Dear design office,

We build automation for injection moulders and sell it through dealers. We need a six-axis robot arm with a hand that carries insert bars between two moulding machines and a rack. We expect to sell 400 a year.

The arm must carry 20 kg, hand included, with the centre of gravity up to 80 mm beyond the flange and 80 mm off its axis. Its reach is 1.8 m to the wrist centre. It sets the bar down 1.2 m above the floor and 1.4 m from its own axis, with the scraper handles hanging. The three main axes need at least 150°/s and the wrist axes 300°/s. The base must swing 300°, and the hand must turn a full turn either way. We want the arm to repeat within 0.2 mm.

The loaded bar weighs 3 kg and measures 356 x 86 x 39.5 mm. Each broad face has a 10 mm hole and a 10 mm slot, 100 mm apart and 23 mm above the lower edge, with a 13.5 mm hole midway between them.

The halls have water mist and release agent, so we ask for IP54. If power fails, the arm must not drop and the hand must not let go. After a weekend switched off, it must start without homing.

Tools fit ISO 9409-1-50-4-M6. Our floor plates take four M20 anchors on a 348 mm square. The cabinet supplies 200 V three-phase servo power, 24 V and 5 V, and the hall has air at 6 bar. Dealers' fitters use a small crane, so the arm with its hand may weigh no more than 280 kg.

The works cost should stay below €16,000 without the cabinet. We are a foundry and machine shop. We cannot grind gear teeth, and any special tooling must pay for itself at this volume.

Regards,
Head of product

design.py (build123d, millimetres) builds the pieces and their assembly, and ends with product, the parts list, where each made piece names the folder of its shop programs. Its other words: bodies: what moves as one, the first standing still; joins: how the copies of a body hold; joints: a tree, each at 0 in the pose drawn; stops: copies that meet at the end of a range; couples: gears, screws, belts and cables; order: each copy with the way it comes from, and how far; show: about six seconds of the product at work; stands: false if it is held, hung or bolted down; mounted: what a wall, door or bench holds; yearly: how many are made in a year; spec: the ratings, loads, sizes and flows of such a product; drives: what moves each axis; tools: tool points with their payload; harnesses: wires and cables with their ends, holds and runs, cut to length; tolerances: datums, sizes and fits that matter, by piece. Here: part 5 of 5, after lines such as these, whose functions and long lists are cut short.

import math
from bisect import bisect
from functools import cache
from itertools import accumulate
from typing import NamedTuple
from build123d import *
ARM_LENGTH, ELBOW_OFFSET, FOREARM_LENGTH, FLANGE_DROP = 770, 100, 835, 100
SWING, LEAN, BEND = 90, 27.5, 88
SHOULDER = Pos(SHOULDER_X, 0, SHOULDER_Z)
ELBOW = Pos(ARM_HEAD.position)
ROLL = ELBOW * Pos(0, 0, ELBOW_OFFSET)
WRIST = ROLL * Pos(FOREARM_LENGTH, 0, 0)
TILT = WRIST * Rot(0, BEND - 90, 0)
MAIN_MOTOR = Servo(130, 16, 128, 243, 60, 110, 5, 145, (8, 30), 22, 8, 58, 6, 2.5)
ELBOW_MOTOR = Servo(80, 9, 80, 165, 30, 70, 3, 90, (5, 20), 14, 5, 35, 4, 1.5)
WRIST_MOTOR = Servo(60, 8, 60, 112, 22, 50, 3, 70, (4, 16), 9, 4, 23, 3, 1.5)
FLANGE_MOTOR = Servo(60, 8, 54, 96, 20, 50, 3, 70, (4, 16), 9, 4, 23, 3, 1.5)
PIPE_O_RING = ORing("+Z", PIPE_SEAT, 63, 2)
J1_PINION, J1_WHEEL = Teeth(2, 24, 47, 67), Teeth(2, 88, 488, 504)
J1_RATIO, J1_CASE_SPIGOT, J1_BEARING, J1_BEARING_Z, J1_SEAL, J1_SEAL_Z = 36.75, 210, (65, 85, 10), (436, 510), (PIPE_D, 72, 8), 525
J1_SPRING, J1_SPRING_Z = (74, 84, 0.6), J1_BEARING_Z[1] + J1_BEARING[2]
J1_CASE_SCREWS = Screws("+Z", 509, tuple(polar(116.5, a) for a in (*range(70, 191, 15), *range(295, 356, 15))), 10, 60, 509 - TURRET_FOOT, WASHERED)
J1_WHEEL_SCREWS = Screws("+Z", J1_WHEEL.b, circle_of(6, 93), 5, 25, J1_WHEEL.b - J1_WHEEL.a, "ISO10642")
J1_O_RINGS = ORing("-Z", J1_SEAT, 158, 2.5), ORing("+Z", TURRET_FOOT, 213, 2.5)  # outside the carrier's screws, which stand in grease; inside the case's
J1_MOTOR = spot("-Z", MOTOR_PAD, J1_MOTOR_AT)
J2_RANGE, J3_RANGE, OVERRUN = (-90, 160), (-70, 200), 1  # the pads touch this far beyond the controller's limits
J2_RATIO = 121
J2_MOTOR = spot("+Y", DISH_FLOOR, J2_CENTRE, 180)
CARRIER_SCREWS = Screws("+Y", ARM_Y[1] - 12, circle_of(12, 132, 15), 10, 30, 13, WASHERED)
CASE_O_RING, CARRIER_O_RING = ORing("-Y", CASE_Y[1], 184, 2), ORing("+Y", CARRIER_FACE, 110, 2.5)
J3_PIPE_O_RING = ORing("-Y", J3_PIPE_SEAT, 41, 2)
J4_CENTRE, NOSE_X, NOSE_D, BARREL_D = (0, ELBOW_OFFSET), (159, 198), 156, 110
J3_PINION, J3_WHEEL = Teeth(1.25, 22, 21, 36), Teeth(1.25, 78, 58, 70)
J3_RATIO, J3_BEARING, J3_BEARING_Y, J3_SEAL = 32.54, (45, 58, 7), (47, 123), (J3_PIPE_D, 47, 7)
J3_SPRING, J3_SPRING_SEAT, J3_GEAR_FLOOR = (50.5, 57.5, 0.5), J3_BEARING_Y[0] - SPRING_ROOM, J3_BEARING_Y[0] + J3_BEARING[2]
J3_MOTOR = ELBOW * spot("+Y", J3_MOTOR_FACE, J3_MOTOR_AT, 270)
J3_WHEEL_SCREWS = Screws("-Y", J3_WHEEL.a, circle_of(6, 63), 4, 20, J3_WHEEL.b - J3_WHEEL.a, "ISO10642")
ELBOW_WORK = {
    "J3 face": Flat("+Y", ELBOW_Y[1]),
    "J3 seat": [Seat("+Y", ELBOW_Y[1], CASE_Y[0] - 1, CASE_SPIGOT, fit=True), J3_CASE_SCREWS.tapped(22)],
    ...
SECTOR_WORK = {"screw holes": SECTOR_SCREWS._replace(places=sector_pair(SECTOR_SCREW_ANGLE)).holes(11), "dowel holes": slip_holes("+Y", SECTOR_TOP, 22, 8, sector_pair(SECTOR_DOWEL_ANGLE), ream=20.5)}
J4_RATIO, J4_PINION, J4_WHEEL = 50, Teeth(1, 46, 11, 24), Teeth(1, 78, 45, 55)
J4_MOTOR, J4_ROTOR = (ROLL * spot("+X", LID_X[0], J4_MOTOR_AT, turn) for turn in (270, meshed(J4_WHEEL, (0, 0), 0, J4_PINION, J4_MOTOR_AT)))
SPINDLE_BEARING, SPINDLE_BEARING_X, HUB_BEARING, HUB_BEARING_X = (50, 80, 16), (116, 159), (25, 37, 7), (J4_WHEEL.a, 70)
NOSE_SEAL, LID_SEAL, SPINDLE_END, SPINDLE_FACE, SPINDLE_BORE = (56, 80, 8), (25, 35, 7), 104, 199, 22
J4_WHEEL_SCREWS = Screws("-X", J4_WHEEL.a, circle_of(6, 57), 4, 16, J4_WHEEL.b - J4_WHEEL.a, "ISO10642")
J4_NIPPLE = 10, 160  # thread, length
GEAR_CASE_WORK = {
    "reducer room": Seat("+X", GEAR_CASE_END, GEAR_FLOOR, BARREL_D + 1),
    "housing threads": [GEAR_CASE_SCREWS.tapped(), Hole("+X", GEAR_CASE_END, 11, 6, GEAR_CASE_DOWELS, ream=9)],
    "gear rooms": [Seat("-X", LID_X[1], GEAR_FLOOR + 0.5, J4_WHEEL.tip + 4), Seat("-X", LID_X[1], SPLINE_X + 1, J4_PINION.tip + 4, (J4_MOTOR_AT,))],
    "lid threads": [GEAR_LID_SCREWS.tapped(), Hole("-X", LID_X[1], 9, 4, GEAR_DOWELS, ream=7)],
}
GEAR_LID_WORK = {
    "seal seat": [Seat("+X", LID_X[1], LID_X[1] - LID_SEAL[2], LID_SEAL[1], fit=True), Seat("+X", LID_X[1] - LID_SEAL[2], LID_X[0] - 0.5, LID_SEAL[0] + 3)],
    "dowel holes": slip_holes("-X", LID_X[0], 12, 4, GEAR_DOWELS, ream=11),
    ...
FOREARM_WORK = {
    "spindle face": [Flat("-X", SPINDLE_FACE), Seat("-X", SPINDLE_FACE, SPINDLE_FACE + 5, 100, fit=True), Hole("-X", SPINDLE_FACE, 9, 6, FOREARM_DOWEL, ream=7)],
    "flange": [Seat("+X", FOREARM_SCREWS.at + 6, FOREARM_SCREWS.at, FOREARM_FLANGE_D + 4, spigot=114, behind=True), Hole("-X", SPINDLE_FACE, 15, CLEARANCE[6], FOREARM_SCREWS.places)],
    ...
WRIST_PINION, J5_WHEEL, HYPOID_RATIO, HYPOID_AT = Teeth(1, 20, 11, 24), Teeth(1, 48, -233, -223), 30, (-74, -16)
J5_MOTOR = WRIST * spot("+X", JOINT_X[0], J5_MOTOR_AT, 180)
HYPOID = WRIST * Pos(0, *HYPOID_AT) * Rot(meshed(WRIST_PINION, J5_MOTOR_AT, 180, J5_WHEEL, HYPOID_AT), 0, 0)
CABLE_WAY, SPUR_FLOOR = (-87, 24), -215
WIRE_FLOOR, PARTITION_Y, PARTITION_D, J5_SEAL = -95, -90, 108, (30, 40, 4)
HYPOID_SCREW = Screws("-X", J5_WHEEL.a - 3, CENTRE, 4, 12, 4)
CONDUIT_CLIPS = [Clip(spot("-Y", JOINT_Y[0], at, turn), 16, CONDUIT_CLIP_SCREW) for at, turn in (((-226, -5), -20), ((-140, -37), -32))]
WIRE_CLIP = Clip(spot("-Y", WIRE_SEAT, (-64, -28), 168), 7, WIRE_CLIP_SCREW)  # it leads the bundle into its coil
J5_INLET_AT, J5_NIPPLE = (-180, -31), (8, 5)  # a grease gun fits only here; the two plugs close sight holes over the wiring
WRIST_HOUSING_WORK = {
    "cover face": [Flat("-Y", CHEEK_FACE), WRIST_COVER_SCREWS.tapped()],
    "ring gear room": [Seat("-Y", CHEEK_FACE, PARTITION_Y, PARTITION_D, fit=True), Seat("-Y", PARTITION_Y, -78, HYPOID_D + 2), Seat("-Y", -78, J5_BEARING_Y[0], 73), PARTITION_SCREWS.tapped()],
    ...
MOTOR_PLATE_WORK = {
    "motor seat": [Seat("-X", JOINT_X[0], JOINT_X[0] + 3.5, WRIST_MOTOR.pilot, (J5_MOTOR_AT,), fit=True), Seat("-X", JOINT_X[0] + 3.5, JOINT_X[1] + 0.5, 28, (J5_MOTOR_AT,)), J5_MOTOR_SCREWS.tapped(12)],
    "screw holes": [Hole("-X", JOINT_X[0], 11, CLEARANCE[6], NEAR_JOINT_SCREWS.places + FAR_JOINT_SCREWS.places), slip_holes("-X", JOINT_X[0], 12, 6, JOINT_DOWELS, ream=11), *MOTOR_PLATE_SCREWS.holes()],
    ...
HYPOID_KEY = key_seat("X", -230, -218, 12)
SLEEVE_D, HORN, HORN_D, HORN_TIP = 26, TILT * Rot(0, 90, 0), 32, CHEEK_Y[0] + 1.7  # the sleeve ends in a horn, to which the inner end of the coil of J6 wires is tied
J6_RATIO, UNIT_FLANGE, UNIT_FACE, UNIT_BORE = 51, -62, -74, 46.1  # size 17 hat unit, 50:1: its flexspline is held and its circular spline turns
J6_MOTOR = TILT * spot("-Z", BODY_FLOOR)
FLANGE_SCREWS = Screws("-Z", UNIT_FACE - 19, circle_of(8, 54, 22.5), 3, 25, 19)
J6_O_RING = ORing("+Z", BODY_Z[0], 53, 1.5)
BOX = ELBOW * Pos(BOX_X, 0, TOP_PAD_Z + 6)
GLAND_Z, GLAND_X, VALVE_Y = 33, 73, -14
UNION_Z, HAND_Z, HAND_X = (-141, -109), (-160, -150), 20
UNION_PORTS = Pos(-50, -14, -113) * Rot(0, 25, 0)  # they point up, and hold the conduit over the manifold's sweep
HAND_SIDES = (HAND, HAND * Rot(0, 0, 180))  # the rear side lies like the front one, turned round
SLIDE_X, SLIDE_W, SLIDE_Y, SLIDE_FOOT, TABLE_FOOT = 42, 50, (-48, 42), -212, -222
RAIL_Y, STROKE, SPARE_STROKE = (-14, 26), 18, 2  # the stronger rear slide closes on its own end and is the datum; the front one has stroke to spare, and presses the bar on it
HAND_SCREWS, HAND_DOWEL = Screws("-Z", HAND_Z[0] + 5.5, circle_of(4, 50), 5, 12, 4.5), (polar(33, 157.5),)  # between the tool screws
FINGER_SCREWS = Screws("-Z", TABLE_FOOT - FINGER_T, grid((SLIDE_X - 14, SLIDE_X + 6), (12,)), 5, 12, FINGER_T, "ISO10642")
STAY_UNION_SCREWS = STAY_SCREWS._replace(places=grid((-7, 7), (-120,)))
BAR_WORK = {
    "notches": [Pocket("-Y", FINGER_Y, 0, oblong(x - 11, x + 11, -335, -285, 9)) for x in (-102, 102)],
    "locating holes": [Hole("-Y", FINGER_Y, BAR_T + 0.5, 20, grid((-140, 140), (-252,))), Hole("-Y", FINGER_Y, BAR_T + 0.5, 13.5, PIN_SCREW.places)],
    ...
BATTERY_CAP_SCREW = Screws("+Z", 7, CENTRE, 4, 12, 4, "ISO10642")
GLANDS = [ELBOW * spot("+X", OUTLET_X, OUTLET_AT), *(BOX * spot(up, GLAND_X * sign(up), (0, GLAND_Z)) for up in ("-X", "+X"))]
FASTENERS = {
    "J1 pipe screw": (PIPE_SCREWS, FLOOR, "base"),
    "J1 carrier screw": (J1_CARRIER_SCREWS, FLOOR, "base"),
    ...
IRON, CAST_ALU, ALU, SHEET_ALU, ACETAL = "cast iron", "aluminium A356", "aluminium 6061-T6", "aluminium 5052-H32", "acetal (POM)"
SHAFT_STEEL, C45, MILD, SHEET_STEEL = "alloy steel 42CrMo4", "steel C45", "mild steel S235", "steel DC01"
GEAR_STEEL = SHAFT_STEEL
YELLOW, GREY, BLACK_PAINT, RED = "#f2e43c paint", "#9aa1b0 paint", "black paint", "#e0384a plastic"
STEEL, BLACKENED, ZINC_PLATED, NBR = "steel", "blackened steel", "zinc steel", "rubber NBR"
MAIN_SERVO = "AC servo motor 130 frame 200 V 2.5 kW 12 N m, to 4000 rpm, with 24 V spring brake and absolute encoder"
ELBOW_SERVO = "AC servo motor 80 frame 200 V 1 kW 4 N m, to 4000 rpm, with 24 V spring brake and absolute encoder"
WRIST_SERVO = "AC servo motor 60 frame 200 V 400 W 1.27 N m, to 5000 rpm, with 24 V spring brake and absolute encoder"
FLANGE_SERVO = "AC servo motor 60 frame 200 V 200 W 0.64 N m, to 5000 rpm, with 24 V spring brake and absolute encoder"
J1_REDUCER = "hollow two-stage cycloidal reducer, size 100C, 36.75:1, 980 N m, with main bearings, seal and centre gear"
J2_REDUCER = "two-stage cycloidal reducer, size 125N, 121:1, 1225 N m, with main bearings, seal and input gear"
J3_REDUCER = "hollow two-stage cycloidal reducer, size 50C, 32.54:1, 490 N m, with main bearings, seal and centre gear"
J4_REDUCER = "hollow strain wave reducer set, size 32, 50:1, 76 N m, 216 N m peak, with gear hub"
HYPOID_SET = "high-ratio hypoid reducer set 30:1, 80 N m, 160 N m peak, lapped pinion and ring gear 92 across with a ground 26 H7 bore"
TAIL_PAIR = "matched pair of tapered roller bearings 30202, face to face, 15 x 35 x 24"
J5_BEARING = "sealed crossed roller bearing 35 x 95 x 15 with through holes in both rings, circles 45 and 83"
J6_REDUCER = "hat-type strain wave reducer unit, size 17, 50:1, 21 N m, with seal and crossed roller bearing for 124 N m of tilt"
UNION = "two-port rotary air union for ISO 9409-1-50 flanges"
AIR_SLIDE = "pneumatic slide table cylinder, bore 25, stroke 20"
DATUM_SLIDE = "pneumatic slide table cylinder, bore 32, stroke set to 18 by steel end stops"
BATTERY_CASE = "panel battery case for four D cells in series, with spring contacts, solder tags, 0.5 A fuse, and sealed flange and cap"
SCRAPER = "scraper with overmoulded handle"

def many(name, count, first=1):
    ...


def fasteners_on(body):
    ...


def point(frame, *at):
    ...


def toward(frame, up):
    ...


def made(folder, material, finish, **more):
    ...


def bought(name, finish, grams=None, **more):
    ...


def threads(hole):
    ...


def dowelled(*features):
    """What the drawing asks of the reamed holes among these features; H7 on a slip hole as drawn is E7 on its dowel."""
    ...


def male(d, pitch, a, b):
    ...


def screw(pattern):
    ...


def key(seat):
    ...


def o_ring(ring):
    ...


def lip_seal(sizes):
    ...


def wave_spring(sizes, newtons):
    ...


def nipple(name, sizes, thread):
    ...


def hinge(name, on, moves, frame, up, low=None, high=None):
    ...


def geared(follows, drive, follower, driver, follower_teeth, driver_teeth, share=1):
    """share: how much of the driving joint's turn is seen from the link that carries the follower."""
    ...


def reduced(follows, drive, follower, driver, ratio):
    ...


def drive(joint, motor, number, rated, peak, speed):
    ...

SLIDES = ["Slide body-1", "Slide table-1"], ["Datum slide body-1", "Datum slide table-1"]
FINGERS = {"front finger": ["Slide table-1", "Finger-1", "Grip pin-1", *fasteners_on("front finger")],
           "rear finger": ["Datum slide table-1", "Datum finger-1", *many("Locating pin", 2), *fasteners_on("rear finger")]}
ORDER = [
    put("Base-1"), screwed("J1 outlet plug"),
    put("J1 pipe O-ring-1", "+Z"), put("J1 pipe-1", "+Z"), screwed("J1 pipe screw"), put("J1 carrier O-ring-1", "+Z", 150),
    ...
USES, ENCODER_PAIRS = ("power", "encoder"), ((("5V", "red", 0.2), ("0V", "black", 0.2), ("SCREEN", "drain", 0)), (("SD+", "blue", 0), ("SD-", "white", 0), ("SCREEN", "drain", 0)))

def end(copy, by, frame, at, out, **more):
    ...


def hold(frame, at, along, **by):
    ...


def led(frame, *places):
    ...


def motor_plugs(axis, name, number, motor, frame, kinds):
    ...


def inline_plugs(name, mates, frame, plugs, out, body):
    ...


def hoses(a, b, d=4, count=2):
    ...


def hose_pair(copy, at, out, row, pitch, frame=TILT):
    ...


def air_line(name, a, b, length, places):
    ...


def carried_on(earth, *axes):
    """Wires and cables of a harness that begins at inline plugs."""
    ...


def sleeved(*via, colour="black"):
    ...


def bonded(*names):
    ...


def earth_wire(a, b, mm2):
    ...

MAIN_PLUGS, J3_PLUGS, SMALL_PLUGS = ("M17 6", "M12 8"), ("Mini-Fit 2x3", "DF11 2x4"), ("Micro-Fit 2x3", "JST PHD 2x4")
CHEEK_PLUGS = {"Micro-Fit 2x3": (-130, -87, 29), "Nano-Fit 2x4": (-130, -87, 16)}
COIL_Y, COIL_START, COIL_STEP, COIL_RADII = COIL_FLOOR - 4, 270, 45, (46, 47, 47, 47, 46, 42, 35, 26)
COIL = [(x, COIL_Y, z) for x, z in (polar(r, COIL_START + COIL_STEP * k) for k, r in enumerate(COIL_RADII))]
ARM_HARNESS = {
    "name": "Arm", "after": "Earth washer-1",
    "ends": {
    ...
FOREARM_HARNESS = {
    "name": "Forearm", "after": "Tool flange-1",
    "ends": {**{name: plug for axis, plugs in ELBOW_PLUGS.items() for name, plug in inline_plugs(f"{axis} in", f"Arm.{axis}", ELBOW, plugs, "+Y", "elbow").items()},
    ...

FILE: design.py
WRIST_HARNESS = {
    "name": "Wrist", "after": "Tool flange-1",
    "ends": {**inline_plugs("J6 in", "Forearm.J6", WRIST, CHEEK_PLUGS, "+X", "forearm"), **motor_plugs("J6", "Flange motor", 1, FLANGE_MOTOR, J6_MOTOR, SMALL_PLUGS), **bonded("earth from cheek", "body earth")},
    "holds": {"cheek": hold(WRIST * WIRE_CLIP.where, WIRE_CLIP.eye, "-X", by="Wire clip-1"), "horn": hold(HORN, (HORN_D / 2 + 3.5, COIL_Y, 0), "+Z", tie="Cable sleeve-1"),
              "motor": hold(TILT, (22, -22, 24), "+Z", tie="Flange motor stator-1")},
    "runs": [*([f"J6 in {use}", length, *led(WRIST, (-94, -100, -5)), "cheek"] for use, length in zip(USES, (95, 85))), ["earth from cheek", 60, "cheek"],
             sleeved("cheek", 315, *led(WRIST, *COIL), "horn", 137, *led(HORN, (11, -101, 13), (-2, -95, 8), (-4, -78, -3)), *led(TILT, (0, -45, -2), (8, -31.5, 4)), "motor"),
             *(["motor", length, *led(TILT, via), f"J6 {use}"] for use, length, via in zip(USES, (78, 84), ((30, 2, 42), (39, -20, 50)))),
             ["motor", 140, *led(TILT, (10, -31, 42), (-20, -29, 32), (-35, -18, -5), (-39, -12, -23)), "body earth"]],
    **carried_on(earth_wire("earth from cheek.1", "body earth", 0.75), "J6"),
}
HAND_AIR = {
    "name": "Hand air", "after": "Stay screw-1",
    "ends": {"valve": end("Valve-1", "fitting", BOX, (12, VALVE_Y, 43), "+X", row=[0, 1, 0], pitch=12), "union": hose_pair("Union stator-1", (0, 0, 0), "-X", "+Y", 12, TILT * UNION_PORTS)},
    "holds": {"box": hold(GLANDS[2], (0, 0, 12), "+Z", by="Gland-3"), **{f"clip {k}": hold(WRIST * clip.where, clip.eye, "+X", by=f"Conduit clip-{k}") for k, clip in enumerate(CONDUIT_CLIPS, 1)}},
    "runs": [["valve", 80, "box"],  # the conduit's first loop stands off the forearm, with slack for all of J4's travel
             {"via": ["box", 535, *led(WRIST, (-429, -20, 123), (-391, -100, 108), (-360, -195, 110), (-324, -235, 105), (-290, -195, 60), (-255, -135, 22)), "clip 1", 98, "clip 2", 570,
                      *led(WRIST, (-83, -136, -73), (-81, -160, -135), (-120, -155, -190), (-185, -120, -200), (-225, -70, -165), (-200, -40, -108), (-125, -20, -88)), "union"], "cover": "conduit 12"}],
    "cables": hoses("valve", "union"),
}
HARNESSES = [
    ARM_HARNESS, FOREARM_HARNESS, WRIST_HARNESS, HAND_AIR,
    *({"name": f"Coil {k}", "after": "Board screw-1", "ends": {"coil": end("Valve-1", "lead", BOX, (x, VALVE_Y, 26), "+Z"), "board": {"board": "Valve board-1", "ref": f"J{k + 1}", "keyed": "housing colour"}},
       "runs": [["coil", length, *led(BOX, (x, 0, 55), (14, 22, 56)), "board"]], "wires": [["FUSED", "board.1", "coil.1", "AWG24 red", 0.05], [f"COIL{k}", "board.2", "coil.2", "AWG24 black", 0.05]]}
      for k, x, length in ((1, -36, 125), (2, 36, 100))),
    air_line("Manifold air", hose_pair("Union rotor-1", (0, -48, -145.5), "-Y", "-X", 12), hose_pair("Manifold-1", (96, -44, -139), "-Y", "+X", 16), 140, [(14, -74, -144), (82, -72, -140)]),
    *(air_line(f"{name} slide air", hose_pair("Manifold-1", (127.5, side * 14, -150), "-Z", "+Y", 14), hose_pair(slide[0], (HAND_X - side * SLIDE_X, side * 58, -192), (0, side, 0), "+X", 16), length, places)
      for slide, (name, side, length, places) in zip(SLIDES, (("Front", -1, 160, [(122, -32, -184), (100, -76, -192), (76, -86, -192)]), ("Rear", 1, 235, [(120, 34, -184), (80, 76, -192), (0, 88, -192)])))),
]

PRESSED = [
    *((f"{axis} gear bearing inner ring-{k}", f"{axis} sun gear-1") for axis in ("J1", "J3") for k in (1, 2)),
    *((ring, "J4 wave generator-1") for ring in many("Hub bearing outer ring", 2)), *((pin, "Datum finger-1") for pin in many("Locating pin", 2)),
    ("Head bearing-1", "Wrist housing-1"), ("Cable sleeve-1", "Hypoid ring gear-1"), ("J5 seal-1", "Partition-1"), ("Forearm dowel-1", "Spindle-1"), ("Hand dowel-1", "Hand plate-1"),
    *((dowel, "Elbow housing-1") for dowel in many("Stop dowel", 2)),
    ("Pipe cap-1", "Turret-1"), ("Nipple grommet-1", "Elbow housing-1"), ("Arm grommet-1", "Arm cover-1"),
    ("J1 seal-1", "Turret-1"), ("J3 seal-1", "Elbow housing-1"), ("Lid seal-1", "Gear lid-1"), ("Nose seal-1", "Nose-1"), ("Spindle bearing inner ring-2", "Spindle-1"),
    *((ring, "Nose-1") for ring in many("Spindle bearing outer ring", 2)),
    *((dowel, "Gear case-1") for dowel in many("Gear dowel", 2) + many("Case dowel", 2)), *((dowel, "Wrist housing-1") for dowel in many("Joint dowel", 2)), ("Tool dowel-1", "Tool flange-1"),
]
GASKET_SEATS = {"Battery": "Base", "Connector": "Base", "Arm": "Upper arm", "Elbow": "Elbow housing", "Hatch": "Elbow housing", "Wrist": "Wrist housing", "Cap": "Wrist body", "Box": "Valve box"}

product = {
    "name": "Six-axis handling robot, 20 kg, 1.8 m reach, with insert hand",
    "yearly": 400,
    "pieces": {
        "Base": made("base", IRON, YELLOW),
        "Battery plate": made("battery_plate", MILD, YELLOW),
        "Battery gasket": made("battery_gasket", NBR, "black rubber"),
        "Battery case": bought(BATTERY_CASE, "black plastic", 110, threads=threads(BATTERY_CAP_SCREW.tapped())),
        "Battery cap": bought(BATTERY_CASE, "black plastic", 30),
        "Cell": bought("alkaline D cell LR20 1.5 V", STEEL, 140),
        "Connector plate": made("connector_plate", MILD, YELLOW),
        "Connector gasket": made("connector_gasket", NBR, "black rubber"),
        "Socket": bought("heavy-duty bulkhead socket size 16B, 40 crimp contacts 16 A 500 V, with sealed flange", GREY, 320),
        "Air inlet": bought("bulkhead air fitting M6, push-in to barb for 6 mm hose", "nickel", 15, threads=[male(6, 1, 0, -5)]),
        "Base tie angle": made("base_tie_angle", MILD, ZINC_PLATED),
        "Earth washer": bought("serrated earthing washer 5.3 x 10", STEEL, 0.4),
        "J1 stop": made("j1_stop", SHAFT_STEEL, YELLOW),
        "Buffer": bought("urethane buffer pad 33 x 28 x 6, 95 Shore A", "black rubber", 7, material="rubber"),
        "J1 pipe": made("j1_pipe", C45, BLACKENED),
        "J1 carrier": bought(J1_REDUCER, STEEL, 10500),
        "J1 case": bought(J1_REDUCER, YELLOW, 9000, threads=threads(J1_CASE_SCREWS.tapped())),
        "J1 sun gear": bought(J1_REDUCER, STEEL, 1500, threads=threads(J1_WHEEL_SCREWS.tapped())),
        "J1 wheel": made("j1_wheel", GEAR_STEEL, STEEL),
        "J1 gear bearing inner ring": bought("ball bearing 6813, 65 x 85 x 10", STEEL, 65),
        "J1 gear bearing outer ring": bought("ball bearing 6813, 65 x 85 x 10", STEEL, 65),
        "J1 pipe O-ring": o_ring(PIPE_O_RING),
        "J1 carrier O-ring": o_ring(J1_O_RINGS[0]),
        "J1 case O-ring": o_ring(J1_O_RINGS[1]),
        "J1 seal": lip_seal(J1_SEAL),
        "J1 wave spring": wave_spring(J1_SPRING, 250),
        "Pipe cap": made("pipe_cap", NBR, "black rubber"),
        "Turret": made("turret", CAST_ALU, YELLOW),
        "Dog": made("dog", C45, BLACKENED),
        "Eyebolt": bought("eyebolt DIN 580 M10", ZINC_PLATED, 110, threads=[male(10, 1.5, 0, -17)]),
        "Main motor stator": bought(MAIN_SERVO, BLACK_PAINT, 7600),
        "Main motor rotor": bought(MAIN_SERVO, STEEL, 3100, threads=threads(MAIN_MOTOR.retainer.tapped())),
        "Main motor brake": bought(MAIN_SERVO, BLACKENED, 1300),
        "Main motor encoder": bought(MAIN_SERVO, "green plastic", 120),
        "Main motor encoder cap": bought(MAIN_SERVO, RED, 180),
        "Main motor key": key(MAIN_MOTOR.key),
        "Main motor O-ring": o_ring(MAIN_MOTOR.o_ring),
        "J1 pinion": made("j1_pinion", GEAR_STEEL, STEEL),
        "J1 pinion washer": bought("countersunk shaft end washer 6.6 x 28 x 5", STEEL, 21),
        "J2 case": bought(J2_REDUCER, YELLOW, 5400),
        "J2 carrier": bought(J2_REDUCER, STEEL, 8500, threads=threads(CARRIER_SCREWS.tapped())),
        "J2 input gear": bought(J2_REDUCER, STEEL, 420),
        "Case O-ring": o_ring(CASE_O_RING),
        "Cable shelf": made("cable_shelf", MILD, YELLOW),
        "Tie bracket": made("tie_bracket", SHEET_STEEL, ZINC_PLATED),
        "J1 motor sleeve": bought("aluminised wrap-round cable sleeve, 260 long", "#d3d9e2 fabric", 43, material="fabric"),
        "J2 motor sleeve": bought("aluminised wrap-round cable sleeve, 360 long", "#d3d9e2 fabric", 60, material="fabric"),
        "Sleeve tie": bought("nylon cable tie band 5 x 250", "black plastic", 2, material="PA6", flexible=True),
        "Deck sleeve": bought("aluminised wrap-round cable sleeve, 100 long", "#d3d9e2 fabric", 11, material="fabric"),
        "Deck sleeve tie": bought("nylon cable tie band 5 x 150", "black plastic", 1, material="PA6", flexible=True),
        "Upper arm": made("upper_arm", CAST_ALU, YELLOW),
        "Arm cover": made("arm_cover", CAST_ALU, YELLOW),
        "Arm gasket": made("arm_gasket", NBR, "black rubber"),
        "Arm grommet": bought("split cable entry grommet 31 x 39 x 18, for a bundle of 15 to 16", "black rubber", material=NBR),
        "Arm stop": made("arm_stop", MILD, YELLOW),
        "Stop pad": bought("urethane buffer pad 30 x 20 x 8, 95 Shore A", "black rubber", 6, material="rubber"),
        "J2 mark plate": made("j2_mark_plate", SHEET_STEEL, YELLOW),
        "J3 pipe": made("j3_pipe", C45, BLACKENED),
        "J3 pipe O-ring": o_ring(J3_PIPE_O_RING),
        "Carrier O-ring": o_ring(CARRIER_O_RING),
        "J3 carrier": bought(J3_REDUCER, STEEL, 8600, threads=threads(CARRIER_SCREWS.tapped())),
        "J3 case": bought(J3_REDUCER, YELLOW, 5400),
        "J3 sun gear": bought(J3_REDUCER, STEEL, 750, threads=threads(J3_WHEEL_SCREWS.tapped())),
        "J3 wheel": made("j3_wheel", GEAR_STEEL, STEEL),
        "J3 gear bearing inner ring": bought("ball bearing 6809, 45 x 58 x 7", STEEL, 20),
        "J3 gear bearing outer ring": bought("ball bearing 6809, 45 x 58 x 7", STEEL, 20),
        "J3 seal": lip_seal(J3_SEAL),
        "J3 wave spring": wave_spring(J3_SPRING, 130),
        "Elbow motor stator": bought(ELBOW_SERVO, BLACK_PAINT, 2800),
        "Elbow motor rotor": bought(ELBOW_SERVO, STEEL, 1000, threads=threads(ELBOW_MOTOR.retainer.tapped())),
        "Elbow motor brake": bought(ELBOW_SERVO, BLACKENED, 500),
        "Elbow motor encoder": bought(ELBOW_SERVO, "green plastic", 60),
        "Elbow motor encoder cap": bought(ELBOW_SERVO, RED, 50),
        "Elbow motor key": key(ELBOW_MOTOR.key),
        "Elbow motor O-ring": o_ring(ELBOW_MOTOR.o_ring),
        "J3 pinion": made("j3_pinion", GEAR_STEEL, STEEL),
        "J3 pinion washer": bought("shaft end washer 4.3 x 18 x 1.5", STEEL, 3),
        "Elbow housing": made("elbow_housing", CAST_ALU, YELLOW),
        "Elbow cover": made("elbow_cover", CAST_ALU, YELLOW),
        "Elbow gasket": made("elbow_gasket", NBR, "black rubber"),
        "Hatch": made("hatch", SHEET_STEEL, YELLOW),
        "Hatch gasket": made("hatch_gasket", NBR, "black rubber"),
        "J3 stop": made("j3_stop", MILD, YELLOW),
        "Stop dowel": bought("ISO2338 8x24", STEEL),
        "Gear case": made("gear_case", ALU, "aluminium"),
        "Case dowel": bought("ISO2338 6x16", STEEL),
        "Gear lid": made("gear_lid", ALU, "aluminium"),
        "Gear dowel": bought("ISO2338 4x12", STEEL),
        "Wrist motor stator": bought(WRIST_SERVO, BLACK_PAINT, 1050),
        "Wrist motor rotor": bought(WRIST_SERVO, STEEL, 380, threads=threads(WRIST_MOTOR.retainer.tapped())),
        "Wrist motor brake": bought(WRIST_SERVO, BLACKENED, 250),
        "Wrist motor encoder": bought(WRIST_SERVO, "green plastic", 40),
        "Wrist motor encoder cap": bought(WRIST_SERVO, RED, 25),
        "Wrist motor key": key(WRIST_MOTOR.key),
        "Wrist motor O-ring": o_ring(WRIST_MOTOR.o_ring),
        "Wrist pinion": made("wrist_pinion", GEAR_STEEL, STEEL),
        "Small shaft washer": bought("shaft end washer 3.3 x 13 x 1.5", STEEL, 1.5),
        "J4 pinion": made("j4_pinion", GEAR_STEEL, STEEL),
        "J4 wheel": made("j4_wheel", GEAR_STEEL, STEEL),
        "J4 wave generator": bought(J4_REDUCER, STEEL, 480, threads=threads(J4_WHEEL_SCREWS.tapped())),
        "J4 flexspline": bought(J4_REDUCER, STEEL, 130),
        "J4 circular spline": bought(J4_REDUCER, STEEL, 600),
        "J4 pipe": made("j4_pipe", SHAFT_STEEL, STEEL),
        "Hub bearing inner ring": bought("BEARING 6805", STEEL),
        "Hub bearing outer ring": bought("BEARING 6805", STEEL),
        "Lid seal": lip_seal(LID_SEAL),
        "Tie angle": made("tie_angle", SHEET_STEEL, ZINC_PLATED),
        "J4 grease nipple": nipple("extended grease nipple", J4_NIPPLE, 10),
        "Nipple grommet": bought("rubber bush for a 10 tube in a 16 hole, 10 long", "black rubber", material=NBR),
        "Nose": made("nose", ALU, YELLOW),
        "Mark plate": made("mark_plate", SHEET_STEEL, YELLOW),
        "Spindle bearing inner ring": bought("angular contact ball bearing 7010, 50 x 80 x 16", STEEL, 130),
        "Spindle bearing outer ring": bought("angular contact ball bearing 7010, 50 x 80 x 16", STEEL, 130),
        "Nose seal": lip_seal(NOSE_SEAL),
        "Spindle": made("spindle", SHAFT_STEEL, STEEL),
        "Locknut": bought("bearing locknut KM 10, M50 x 1.5, self-locking", STEEL, 140, threads=[{"male": False, "d": 50, "pitch": 1.5, "from": [116, 0, 0], "to": [105, 0, 0]}]),
        "Circlip": bought("retaining clip DIN 471 25 x 1.2", BLACKENED, 2, material="spring steel", flexible=True),
        "Forearm": made("forearm", CAST_ALU, YELLOW),
        "Forearm dowel": bought("ISO2338 6x12", STEEL),
        "Motor plate": made("motor_plate", ALU, YELLOW),
        "Tie mount": made("tie_mount", SHEET_STEEL, ZINC_PLATED),
        "Joint washer": bought("serrated earthing washer 6.4 x 10", STEEL, 0.4),
        "Joint dowel": bought("ISO2338 6x24", STEEL),
        "Wrist housing": made("wrist_housing", CAST_ALU, YELLOW),
        "Wrist cover": made("wrist_cover", ALU, YELLOW),
        "Wrist gasket": made("wrist_gasket", NBR, "black rubber"),
        "J5 grease nipple": nipple("flush grease nipple", J5_NIPPLE, 5),
        "Conduit clip": bought("nylon P-clip 16", "white plastic", 2),
        "Wire clip": bought("nylon P-clip 7", "white plastic", 1),
        "Cable tie": bought("nylon cable tie band 5 x 430", "white plastic", 3, material="PA6", flexible=True),
        "J5 wheel": made("j5_wheel", GEAR_STEEL, STEEL),
        "Hypoid pinion": bought(HYPOID_SET, STEEL, 380, threads=threads(HYPOID_SCREW.tapped())),
        "Hypoid key": key(HYPOID_KEY),
        "Hypoid washer": bought("hardened shaft end washer 4.3 x 17 x 3", STEEL, 5),
        "Tail bearing inner ring": bought(TAIL_PAIR, STEEL, 30),
        "Tail bearing outer ring": bought(TAIL_PAIR, STEEL, 80),
        "Pinion shim": bought("steel shim 30 x 35, chosen from 0.3 to 0.7 in steps of 0.02", STEEL, 1.2),
        "Head bearing": bought("drawn cup needle roller bearing HK1616, 16 x 22 x 16", STEEL, 16),
        "Retainer": made("retainer", MILD, ZINC_PLATED),
        "Partition": made("partition", ALU, "aluminium"),
        "J5 seal": lip_seal(J5_SEAL),
        "J5 bearing outer ring": bought(J5_BEARING, STEEL, 350),
        "J5 bearing inner ring": bought(J5_BEARING, STEEL, 270),
        "Hypoid ring gear": bought(HYPOID_SET, STEEL, 630),
        "Ring shim": bought("steel shim 35 x 60 with ten holes, chosen from 0.3 to 0.7 in steps of 0.02", STEEL, 6),
        "Cable sleeve": made("cable_sleeve", ACETAL, "white plastic"),
        "Wrist body": made("wrist_body", CAST_ALU, YELLOW),
        "Wrist cap": made("wrist_cap", CAST_ALU, YELLOW),
        "Cap gasket": made("cap_gasket", NBR, "black rubber"),
        "Flange motor stator": bought(FLANGE_SERVO, BLACK_PAINT, 720),
        "Flange motor rotor": bought(FLANGE_SERVO, STEEL, 250, threads=threads(FLANGE_MOTOR.retainer.tapped())),
        "Flange motor brake": bought(FLANGE_SERVO, BLACKENED, 200),
        "Flange motor encoder": bought(FLANGE_SERVO, "green plastic", 40),
        "Flange motor encoder cap": bought(FLANGE_SERVO, RED, 20),
        "Flange motor key": key(FLANGE_MOTOR.key),
        "Flange motor O-ring": o_ring(FLANGE_MOTOR.o_ring),
        "Circular spline": bought(J6_REDUCER, STEEL, 300, threads=threads(FLANGE_SCREWS.tapped())),
        "Flexspline": bought(J6_REDUCER, BLACKENED, 310),
        "Wave generator": bought(J6_REDUCER, STEEL, 100),
        "J6 O-ring": o_ring(J6_O_RING),
        "Tool flange": made("tool_flange", C45, BLACKENED),
        "Box bracket": made("box_bracket", SHEET_ALU, "aluminium"),
        "Valve box": made("valve_box", CAST_ALU, GREY),
        "Box lid": made("box_lid", CAST_ALU, GREY),
        "Box gasket": made("box_gasket", NBR, "black rubber"),
        "Gland": bought("conduit gland M20 x 1.5", "#c3cbd6 plastic", 20, threads=[male(20, 1.5, 0, -8)]),
        "Valve": bought("5/2 double solenoid air valve 24 V 1 W with silencers", "aluminium", 120),
        "Valve board": made("valve_board", "FR4", "green plastic"),
        "Board spacer": bought("nylon spacer 3.2 x 6 x 8", "white plastic", 0.2),
        "Tool dowel": bought("ISO2338 6x12", STEEL),
        "Union rotor": bought(UNION, BLACKENED, 520, threads=threads(HAND_SCREWS.tapped())),
        "Union stator": bought(UNION, BLACKENED, 200, threads=threads(STAY_UNION_SCREWS.tapped())),
        "Stay": made("stay", SHEET_STEEL, ZINC_PLATED),
        "Hand plate": made("hand_plate", ALU, "black anodised aluminium"),
        "Hand dowel": bought("ISO2338 6x12", STEEL),
        "Manifold": bought("two-way air manifold with six push-in fittings", "chrome", 180),
        "Slide body": bought(AIR_SLIDE, "aluminium", 480),
        "Slide table": bought(AIR_SLIDE, STEEL, 160, threads=threads(FINGER_SCREWS.tapped())),
        "Datum slide body": bought(DATUM_SLIDE, "aluminium", 520),
        "Datum slide table": bought(DATUM_SLIDE, STEEL, 160, threads=threads(FINGER_SCREWS.tapped())),
        "Finger": made("finger", MILD, ZINC_PLATED),
        "Grip pin": made("grip_pin", C45, BLACKENED),
        "Datum finger": made("datum_finger", MILD, ZINC_PLATED),
        "Locating pin": made("locating_pin", C45, BLACKENED),
        "Bar half": bought("insert bar of the mould, one half", "aluminium", 1400, prop=True, threads=threads(BAR_WORK["screw holes"][-1])),
        "Scraper blade": bought(SCRAPER, STEEL, 12, prop=True),
        "Scraper handle": bought(SCRAPER, "#86e04e plastic", 45, prop=True),
        **{name: screw(pattern) for name, (pattern, *_) in FASTENERS.items()},
    },
    "bodies": {  # the insert bar is a loose workpiece that the fingers hold; it is counted with the flange
        "base": ["Base-1", "Battery plate-1", "Battery case-1", "Battery cap-1", *many("Cell", 4), "Connector plate-1", *many("Socket", 2), "Air inlet-1", "Base tie angle-1", *many("Earth washer", 2),
            "J1 stop-1", *many("Buffer", 2), "J1 pipe-1", "J1 carrier-1", "J1 gear bearing outer ring-1", "J1 pipe O-ring-1", "J1 carrier O-ring-1",
            "Battery gasket-1", "Connector gasket-1", *fasteners_on("base")],
        "turret": ["J1 case-1", "J1 gear bearing outer ring-2", "J1 case O-ring-1", "J1 seal-1", "Turret-1", "Dog-1", "Eyebolt-1", *many("Main motor stator", 2), *many("Main motor brake", 2),
            *many("Main motor encoder", 2), *many("Main motor encoder cap", 2), *many("Main motor O-ring", 2), "J2 case-1", "Case O-ring-1", "Cable shelf-1", "Tie bracket-1",
            "J1 motor sleeve-1", "J2 motor sleeve-1", *many("Sleeve tie", 2), "Deck sleeve-1", "Deck sleeve tie-1", "J1 wave spring-1", "Pipe cap-1", *fasteners_on("turret")],
        "upper arm": ["J2 carrier-1", "Tie bracket-2", "Upper arm-1", "Arm cover-1", "J3 pipe-1", "J3 pipe O-ring-1", *many("Carrier O-ring", 2), "J3 carrier-1",
            "J3 gear bearing outer ring-2", *many("Arm stop", 2), *many("Stop pad", 4), "J2 mark plate-1", "Earth washer-3", "Arm gasket-1", "Arm grommet-1", *fasteners_on("upper arm")],
        "elbow": ["Case O-ring-2", "Tie bracket-3", "J3 case-1", "J3 gear bearing outer ring-1", "J3 seal-1", "Elbow motor stator-1", "Elbow motor brake-1", "Elbow motor encoder-1",
            "Elbow motor encoder cap-1", "Elbow motor O-ring-1", "Elbow housing-1", "Elbow cover-1", "Gear case-1", "Gear lid-1", *many("Gear dowel", 2), "Wrist motor stator-1",
            "Wrist motor brake-1", "Wrist motor encoder-1", "Wrist motor encoder cap-1", "Wrist motor O-ring-1", "J4 circular spline-1", "Lid seal-1", "Tie angle-1",
            "Nose-1", "Mark plate-1", *many("Spindle bearing outer ring", 2), "Nose seal-1", "Box bracket-1", "Valve box-1", "Box lid-1", *many("Gland", 3), "Valve-1", "Valve board-1",
            *many("Board spacer", 4), "Hatch-1", "J3 stop-1", *many("Stop dowel", 2), *many("Case dowel", 2), "J3 wave spring-1", "Elbow gasket-1", "Hatch gasket-1", "Box gasket-1",
            "J4 grease nipple-1", "Nipple grommet-1", *many("Earth washer", 2, 4), *fasteners_on("elbow")],
        "forearm": ["Wrist motor stator-2", "Wrist motor brake-2", "Wrist motor encoder-2", "Wrist motor encoder cap-2", "Wrist motor O-ring-2", *many("Spindle bearing inner ring", 2),
            "Spindle-1", "Locknut-1", "J4 flexspline-1", "J4 pipe-1", "Circlip-1", "Forearm-1", "Motor plate-1", *many("Joint dowel", 2), "Wrist housing-1", "Wrist cover-1",
            *many("Conduit clip", 2), "Wire clip-1", "Cable tie-1", "Tail bearing outer ring-1", "Head bearing-1", "Retainer-1", "Partition-1", "J5 bearing outer ring-1",
            *many("Hub bearing inner ring", 2), "Forearm dowel-1", "Pinion shim-1", "J5 seal-1", "Tie mount-1", *many("Joint washer", 2), "Wrist gasket-1",
            "J5 grease nipple-1", *many("Earth washer", 2, 6), *fasteners_on("forearm")],
        "wrist": ["J5 bearing inner ring-1", "Hypoid ring gear-1", "Cable sleeve-1", "Wrist body-1", "Wrist cap-1", "Flange motor stator-1", "Flange motor brake-1", "Flange motor encoder-1",
            "Flange motor encoder cap-1", "Flange motor O-ring-1", "Flexspline-1", "Ring shim-1", "J6 O-ring-1", "Union stator-1", "Stay-1", "Cap gasket-1", "Earth washer-8", *fasteners_on("wrist")],
        "flange": ["Circular spline-1", "Tool flange-1", "Tool dowel-1", "Union rotor-1", "Hand plate-1", "Hand dowel-1", "Manifold-1", "Slide body-1", "Datum slide body-1",
            *many("Bar half", 2), *many("Scraper blade", 4), *many("Scraper handle", 4), *fasteners_on("flange")],
        "J1 centre gear": ["J1 sun gear-1", "J1 wheel-1", *many("J1 gear bearing inner ring", 2), *fasteners_on("J1 centre gear")],
        "J1 rotor": ["Main motor rotor-1", "Main motor key-1", "J1 pinion-1", "J1 pinion washer-1", *fasteners_on("J1 rotor")],
        "J2 rotor": ["Main motor rotor-2", "Main motor key-2", "J2 input gear-1", *fasteners_on("J2 rotor")],
        "J3 centre gear": ["J3 sun gear-1", "J3 wheel-1", *many("J3 gear bearing inner ring", 2), *fasteners_on("J3 centre gear")],
        "J3 rotor": ["Elbow motor rotor-1", "Elbow motor key-1", "J3 pinion-1", "J3 pinion washer-1", *fasteners_on("J3 rotor")],
        "J4 rotor": ["Wrist motor rotor-1", "Wrist motor key-1", "J4 pinion-1", "Small shaft washer-1", *fasteners_on("J4 rotor")],
        "J5 rotor": ["Wrist motor rotor-2", "Wrist motor key-2", "Wrist pinion-1", "Small shaft washer-2", *fasteners_on("J5 rotor")],
        "J6 rotor": ["Small shaft washer-3", "Flange motor rotor-1", "Flange motor key-1", "Wave generator-1", *fasteners_on("J6 rotor")],
        "J4 wave generator": ["J4 wave generator-1", "J4 wheel-1", *many("Hub bearing outer ring", 2), *fasteners_on("J4 wave generator")],
        "J5 pinion shaft": ["J5 wheel-1", "Hypoid pinion-1", "Hypoid key-1", "Hypoid washer-1", "Tail bearing inner ring-1", *fasteners_on("J5 pinion shaft")],
        **FINGERS,
    },
    "joins": [*([a, b, "press"] for a, b in PRESSED), *([f"Stop pad-{k}", f"Arm stop-{(k + 1) // 2}", "glue"] for k in range(1, 5)),
              *([pad, "J1 stop-1", "glue"] for pad in many("Buffer", 2)), ["Circlip-1", "J4 pipe-1", "snap"], ["Cable tie-1", "Wrist housing-1", "tie"],
              *([f"{name} gasket-1", f"{seat}-1", "glue"] for name, seat in GASKET_SEATS.items()),
              *(["Deck sleeve tie-1", other, "tie"] for other in ("Deck sleeve-1", "Tie bracket-1")),
              *([f"Sleeve tie-{k}", other, "tie"] for k in (1, 2) for other in (f"J{k} motor sleeve-1", f"Main motor stator-{k}"))],
    "joints": [
        hinge("J1", "base", "turret", Pos(0, 0, 440), "+Z", -170 - SWING, 170 - SWING),
        hinge("J2", "turret", "upper arm", SHOULDER, "+Y", *(limit - LEAN for limit in J2_RANGE)),
        hinge("J3", "upper arm", "elbow", ELBOW, "-Y", *(limit - LEAN for limit in J3_RANGE)),
        hinge("J4", "elbow", "forearm", ROLL * Pos(NOSE_X[0], 0, 0), "+X", -200, 200),
        hinge("J5", "forearm", "wrist", WRIST, "+Y", -140 - BEND, 140 - BEND),
        hinge("J6", "wrist", "flange", TILT * Pos(0, 0, UNIT_FACE), "-Z", -450, 450),
        hinge("J1 centre gear", "turret", "J1 centre gear", Pos(0, 0, J1_WHEEL.a), "+Z"),
        hinge("J1 rotor", "turret", "J1 rotor", J1_MOTOR, "-Z"),
        hinge("J2 rotor", "turret", "J2 rotor", J2_MOTOR, "+Z"),
        hinge("J3 centre gear", "elbow", "J3 centre gear", ELBOW * Pos(0, J3_WHEEL.a, 0), "-Y"),
        hinge("J3 rotor", "elbow", "J3 rotor", J3_MOTOR, "-Z"),
        hinge("J4 wave generator", "forearm", "J4 wave generator", ROLL * Pos(HUB_BEARING_X[1], 0, 0), "+X"),  # it runs on the J4 pipe, which turns with the forearm
        hinge("J4 rotor", "elbow", "J4 rotor", J4_MOTOR, "+Z"),
        hinge("J5 pinion shaft", "forearm", "J5 pinion shaft", HYPOID * Pos(SPUR_FLOOR, 0, 0), "+X"),
        hinge("J5 rotor", "forearm", "J5 rotor", J5_MOTOR, "+Z"),
        hinge("J6 rotor", "wrist", "J6 rotor", J6_MOTOR, "+Z"),
        *({"name": name, "type": "slide", "on": "flange", "moves": name, "at": point(side, SLIDE_X, 0, SLIDE_FOOT), "axis": toward(side, "-Y"), "range": [0, STROKE]}
          for name, side in zip(FINGERS, HAND_SIDES)),
    ],
    "stops": [{"joint": "front finger", "at": 0, "between": ["Finger-1", "Bar half-1"]}, {"joint": "rear finger", "at": 0, "between": SLIDES[1]},
              *({"joint": name, "at": STROKE, "between": slide} for name, slide in zip(FINGERS, SLIDES))],
    "couples": [
        reduced("J1 centre gear", "J1", "J1 sun gear-1", "J1 carrier-1", -J1_RATIO),
        geared("J1 rotor", "J1 centre gear", "J1 pinion-1", "J1 wheel-1", J1_PINION, J1_WHEEL),
        reduced("J2 rotor", "J2", "J2 input gear-1", "J2 carrier-1", J2_RATIO),
        reduced("J3 centre gear", "J3", "J3 sun gear-1", "J3 carrier-1", -J3_RATIO),
        geared("J3 rotor", "J3 centre gear", "J3 pinion-1", "J3 wheel-1", J3_PINION, J3_WHEEL),
        reduced("J4 wave generator", "J4", "J4 wave generator-1", "J4 flexspline-1", -J4_RATIO - 1),
        geared("J4 rotor", "J4 wave generator", "J4 pinion-1", "J4 wheel-1", J4_PINION, J4_WHEEL, J4_RATIO / (J4_RATIO + 1)),
        reduced("J5 pinion shaft", "J5", "Hypoid pinion-1", "Hypoid ring gear-1", HYPOID_RATIO),
        geared("J5 rotor", "J5 pinion shaft", "Wrist pinion-1", "J5 wheel-1", WRIST_PINION, J5_WHEEL),
        reduced("J6 rotor", "J6", "Wave generator-1", "Circular spline-1", J6_RATIO),
    ],
    "drives": [  # within both the reducer's rating and motor x ratio x efficiency: 0.85 cycloidal, 0.66 hypoid and strain wave
        drive("J1", "Main motor", 1, 980, 2450, 165), drive("J2", "Main motor", 2, 1225, 3000, 165), drive("J3", "Elbow motor", 1, 390, 1150, 175),
        drive("J4", "Wrist motor", 1, 58, 160, 350), drive("J5", "Wrist motor", 2, 60, 120, 340), drive("J6", "Flange motor", 1, 21, 44, 520),
        *({"joint": name, "by": slide, "rated": rated, "peak": peak, "speed": 100} for name, slide, (rated, peak) in zip(FINGERS, SLIDES, ((190, 240), (310, 390)))),
    ],
    "tools": [{"on": "Tool flange-1", "at": point(TILT, 0, 0, -FLANGE_DROP), "payload_kg": 20}],

    "tolerances": {  # each pair of dowel holes is drilled and reamed in one set-up, and gauged
        "Elbow housing": dowelled(*ELBOW_WORK["gear case seat"], *ELBOW_WORK["stop seat"]),
        "J3 stop": dowelled(SECTOR_WORK["dowel holes"]),
        "Gear case": dowelled(*GEAR_CASE_WORK["housing threads"], *GEAR_CASE_WORK["lid threads"]),
        "Gear lid": dowelled(GEAR_LID_WORK["dowel holes"]),
        "Forearm": dowelled(*FOREARM_WORK["wrist face"]),
        "Motor plate": dowelled(*MOTOR_PLATE_WORK["screw holes"]),
        "Wrist housing": dowelled(*WRIST_HOUSING_WORK["joint face"]),
    },
    "harnesses": HARNESSES,
    "order": ORDER,
    "show": [
        {"move": {"J2": 8, "J3": -14, "J5": -22}, "seconds": 1},
        {"move": {"front finger": STROKE, "rear finger": STROKE}, "seconds": 0.4},
        {"move": {"front finger": 0, "rear finger": 0}, "seconds": 0.4},
        {"move": {"J2": -15, "J3": -5, "J5": 10}, "seconds": 1},
        {"move": {"J1": -175, "J2": -5, "J3": -20, "J4": 60, "J5": -40, "J6": 180}, "seconds": 1.8},
        {"move": {"J1": -90, "J2": 15, "J3": -35, "J4": 0, "J5": -48, "J6": 90}, "seconds": 1.3},
        {"move": {"J1": 0, "J2": 0, "J3": 0, "J5": 0, "J6": 0}, "seconds": 1.4},
    ],
    "stands": False,
    "mounted": ["Base-1"],
    "spec": {"grams": 230000, "ip": 54, "mates": [["Tool flange-1", "PCD 50"]]},  # 220 kg of arm, and an estimated 10 kg of valve box, hand and bar
}
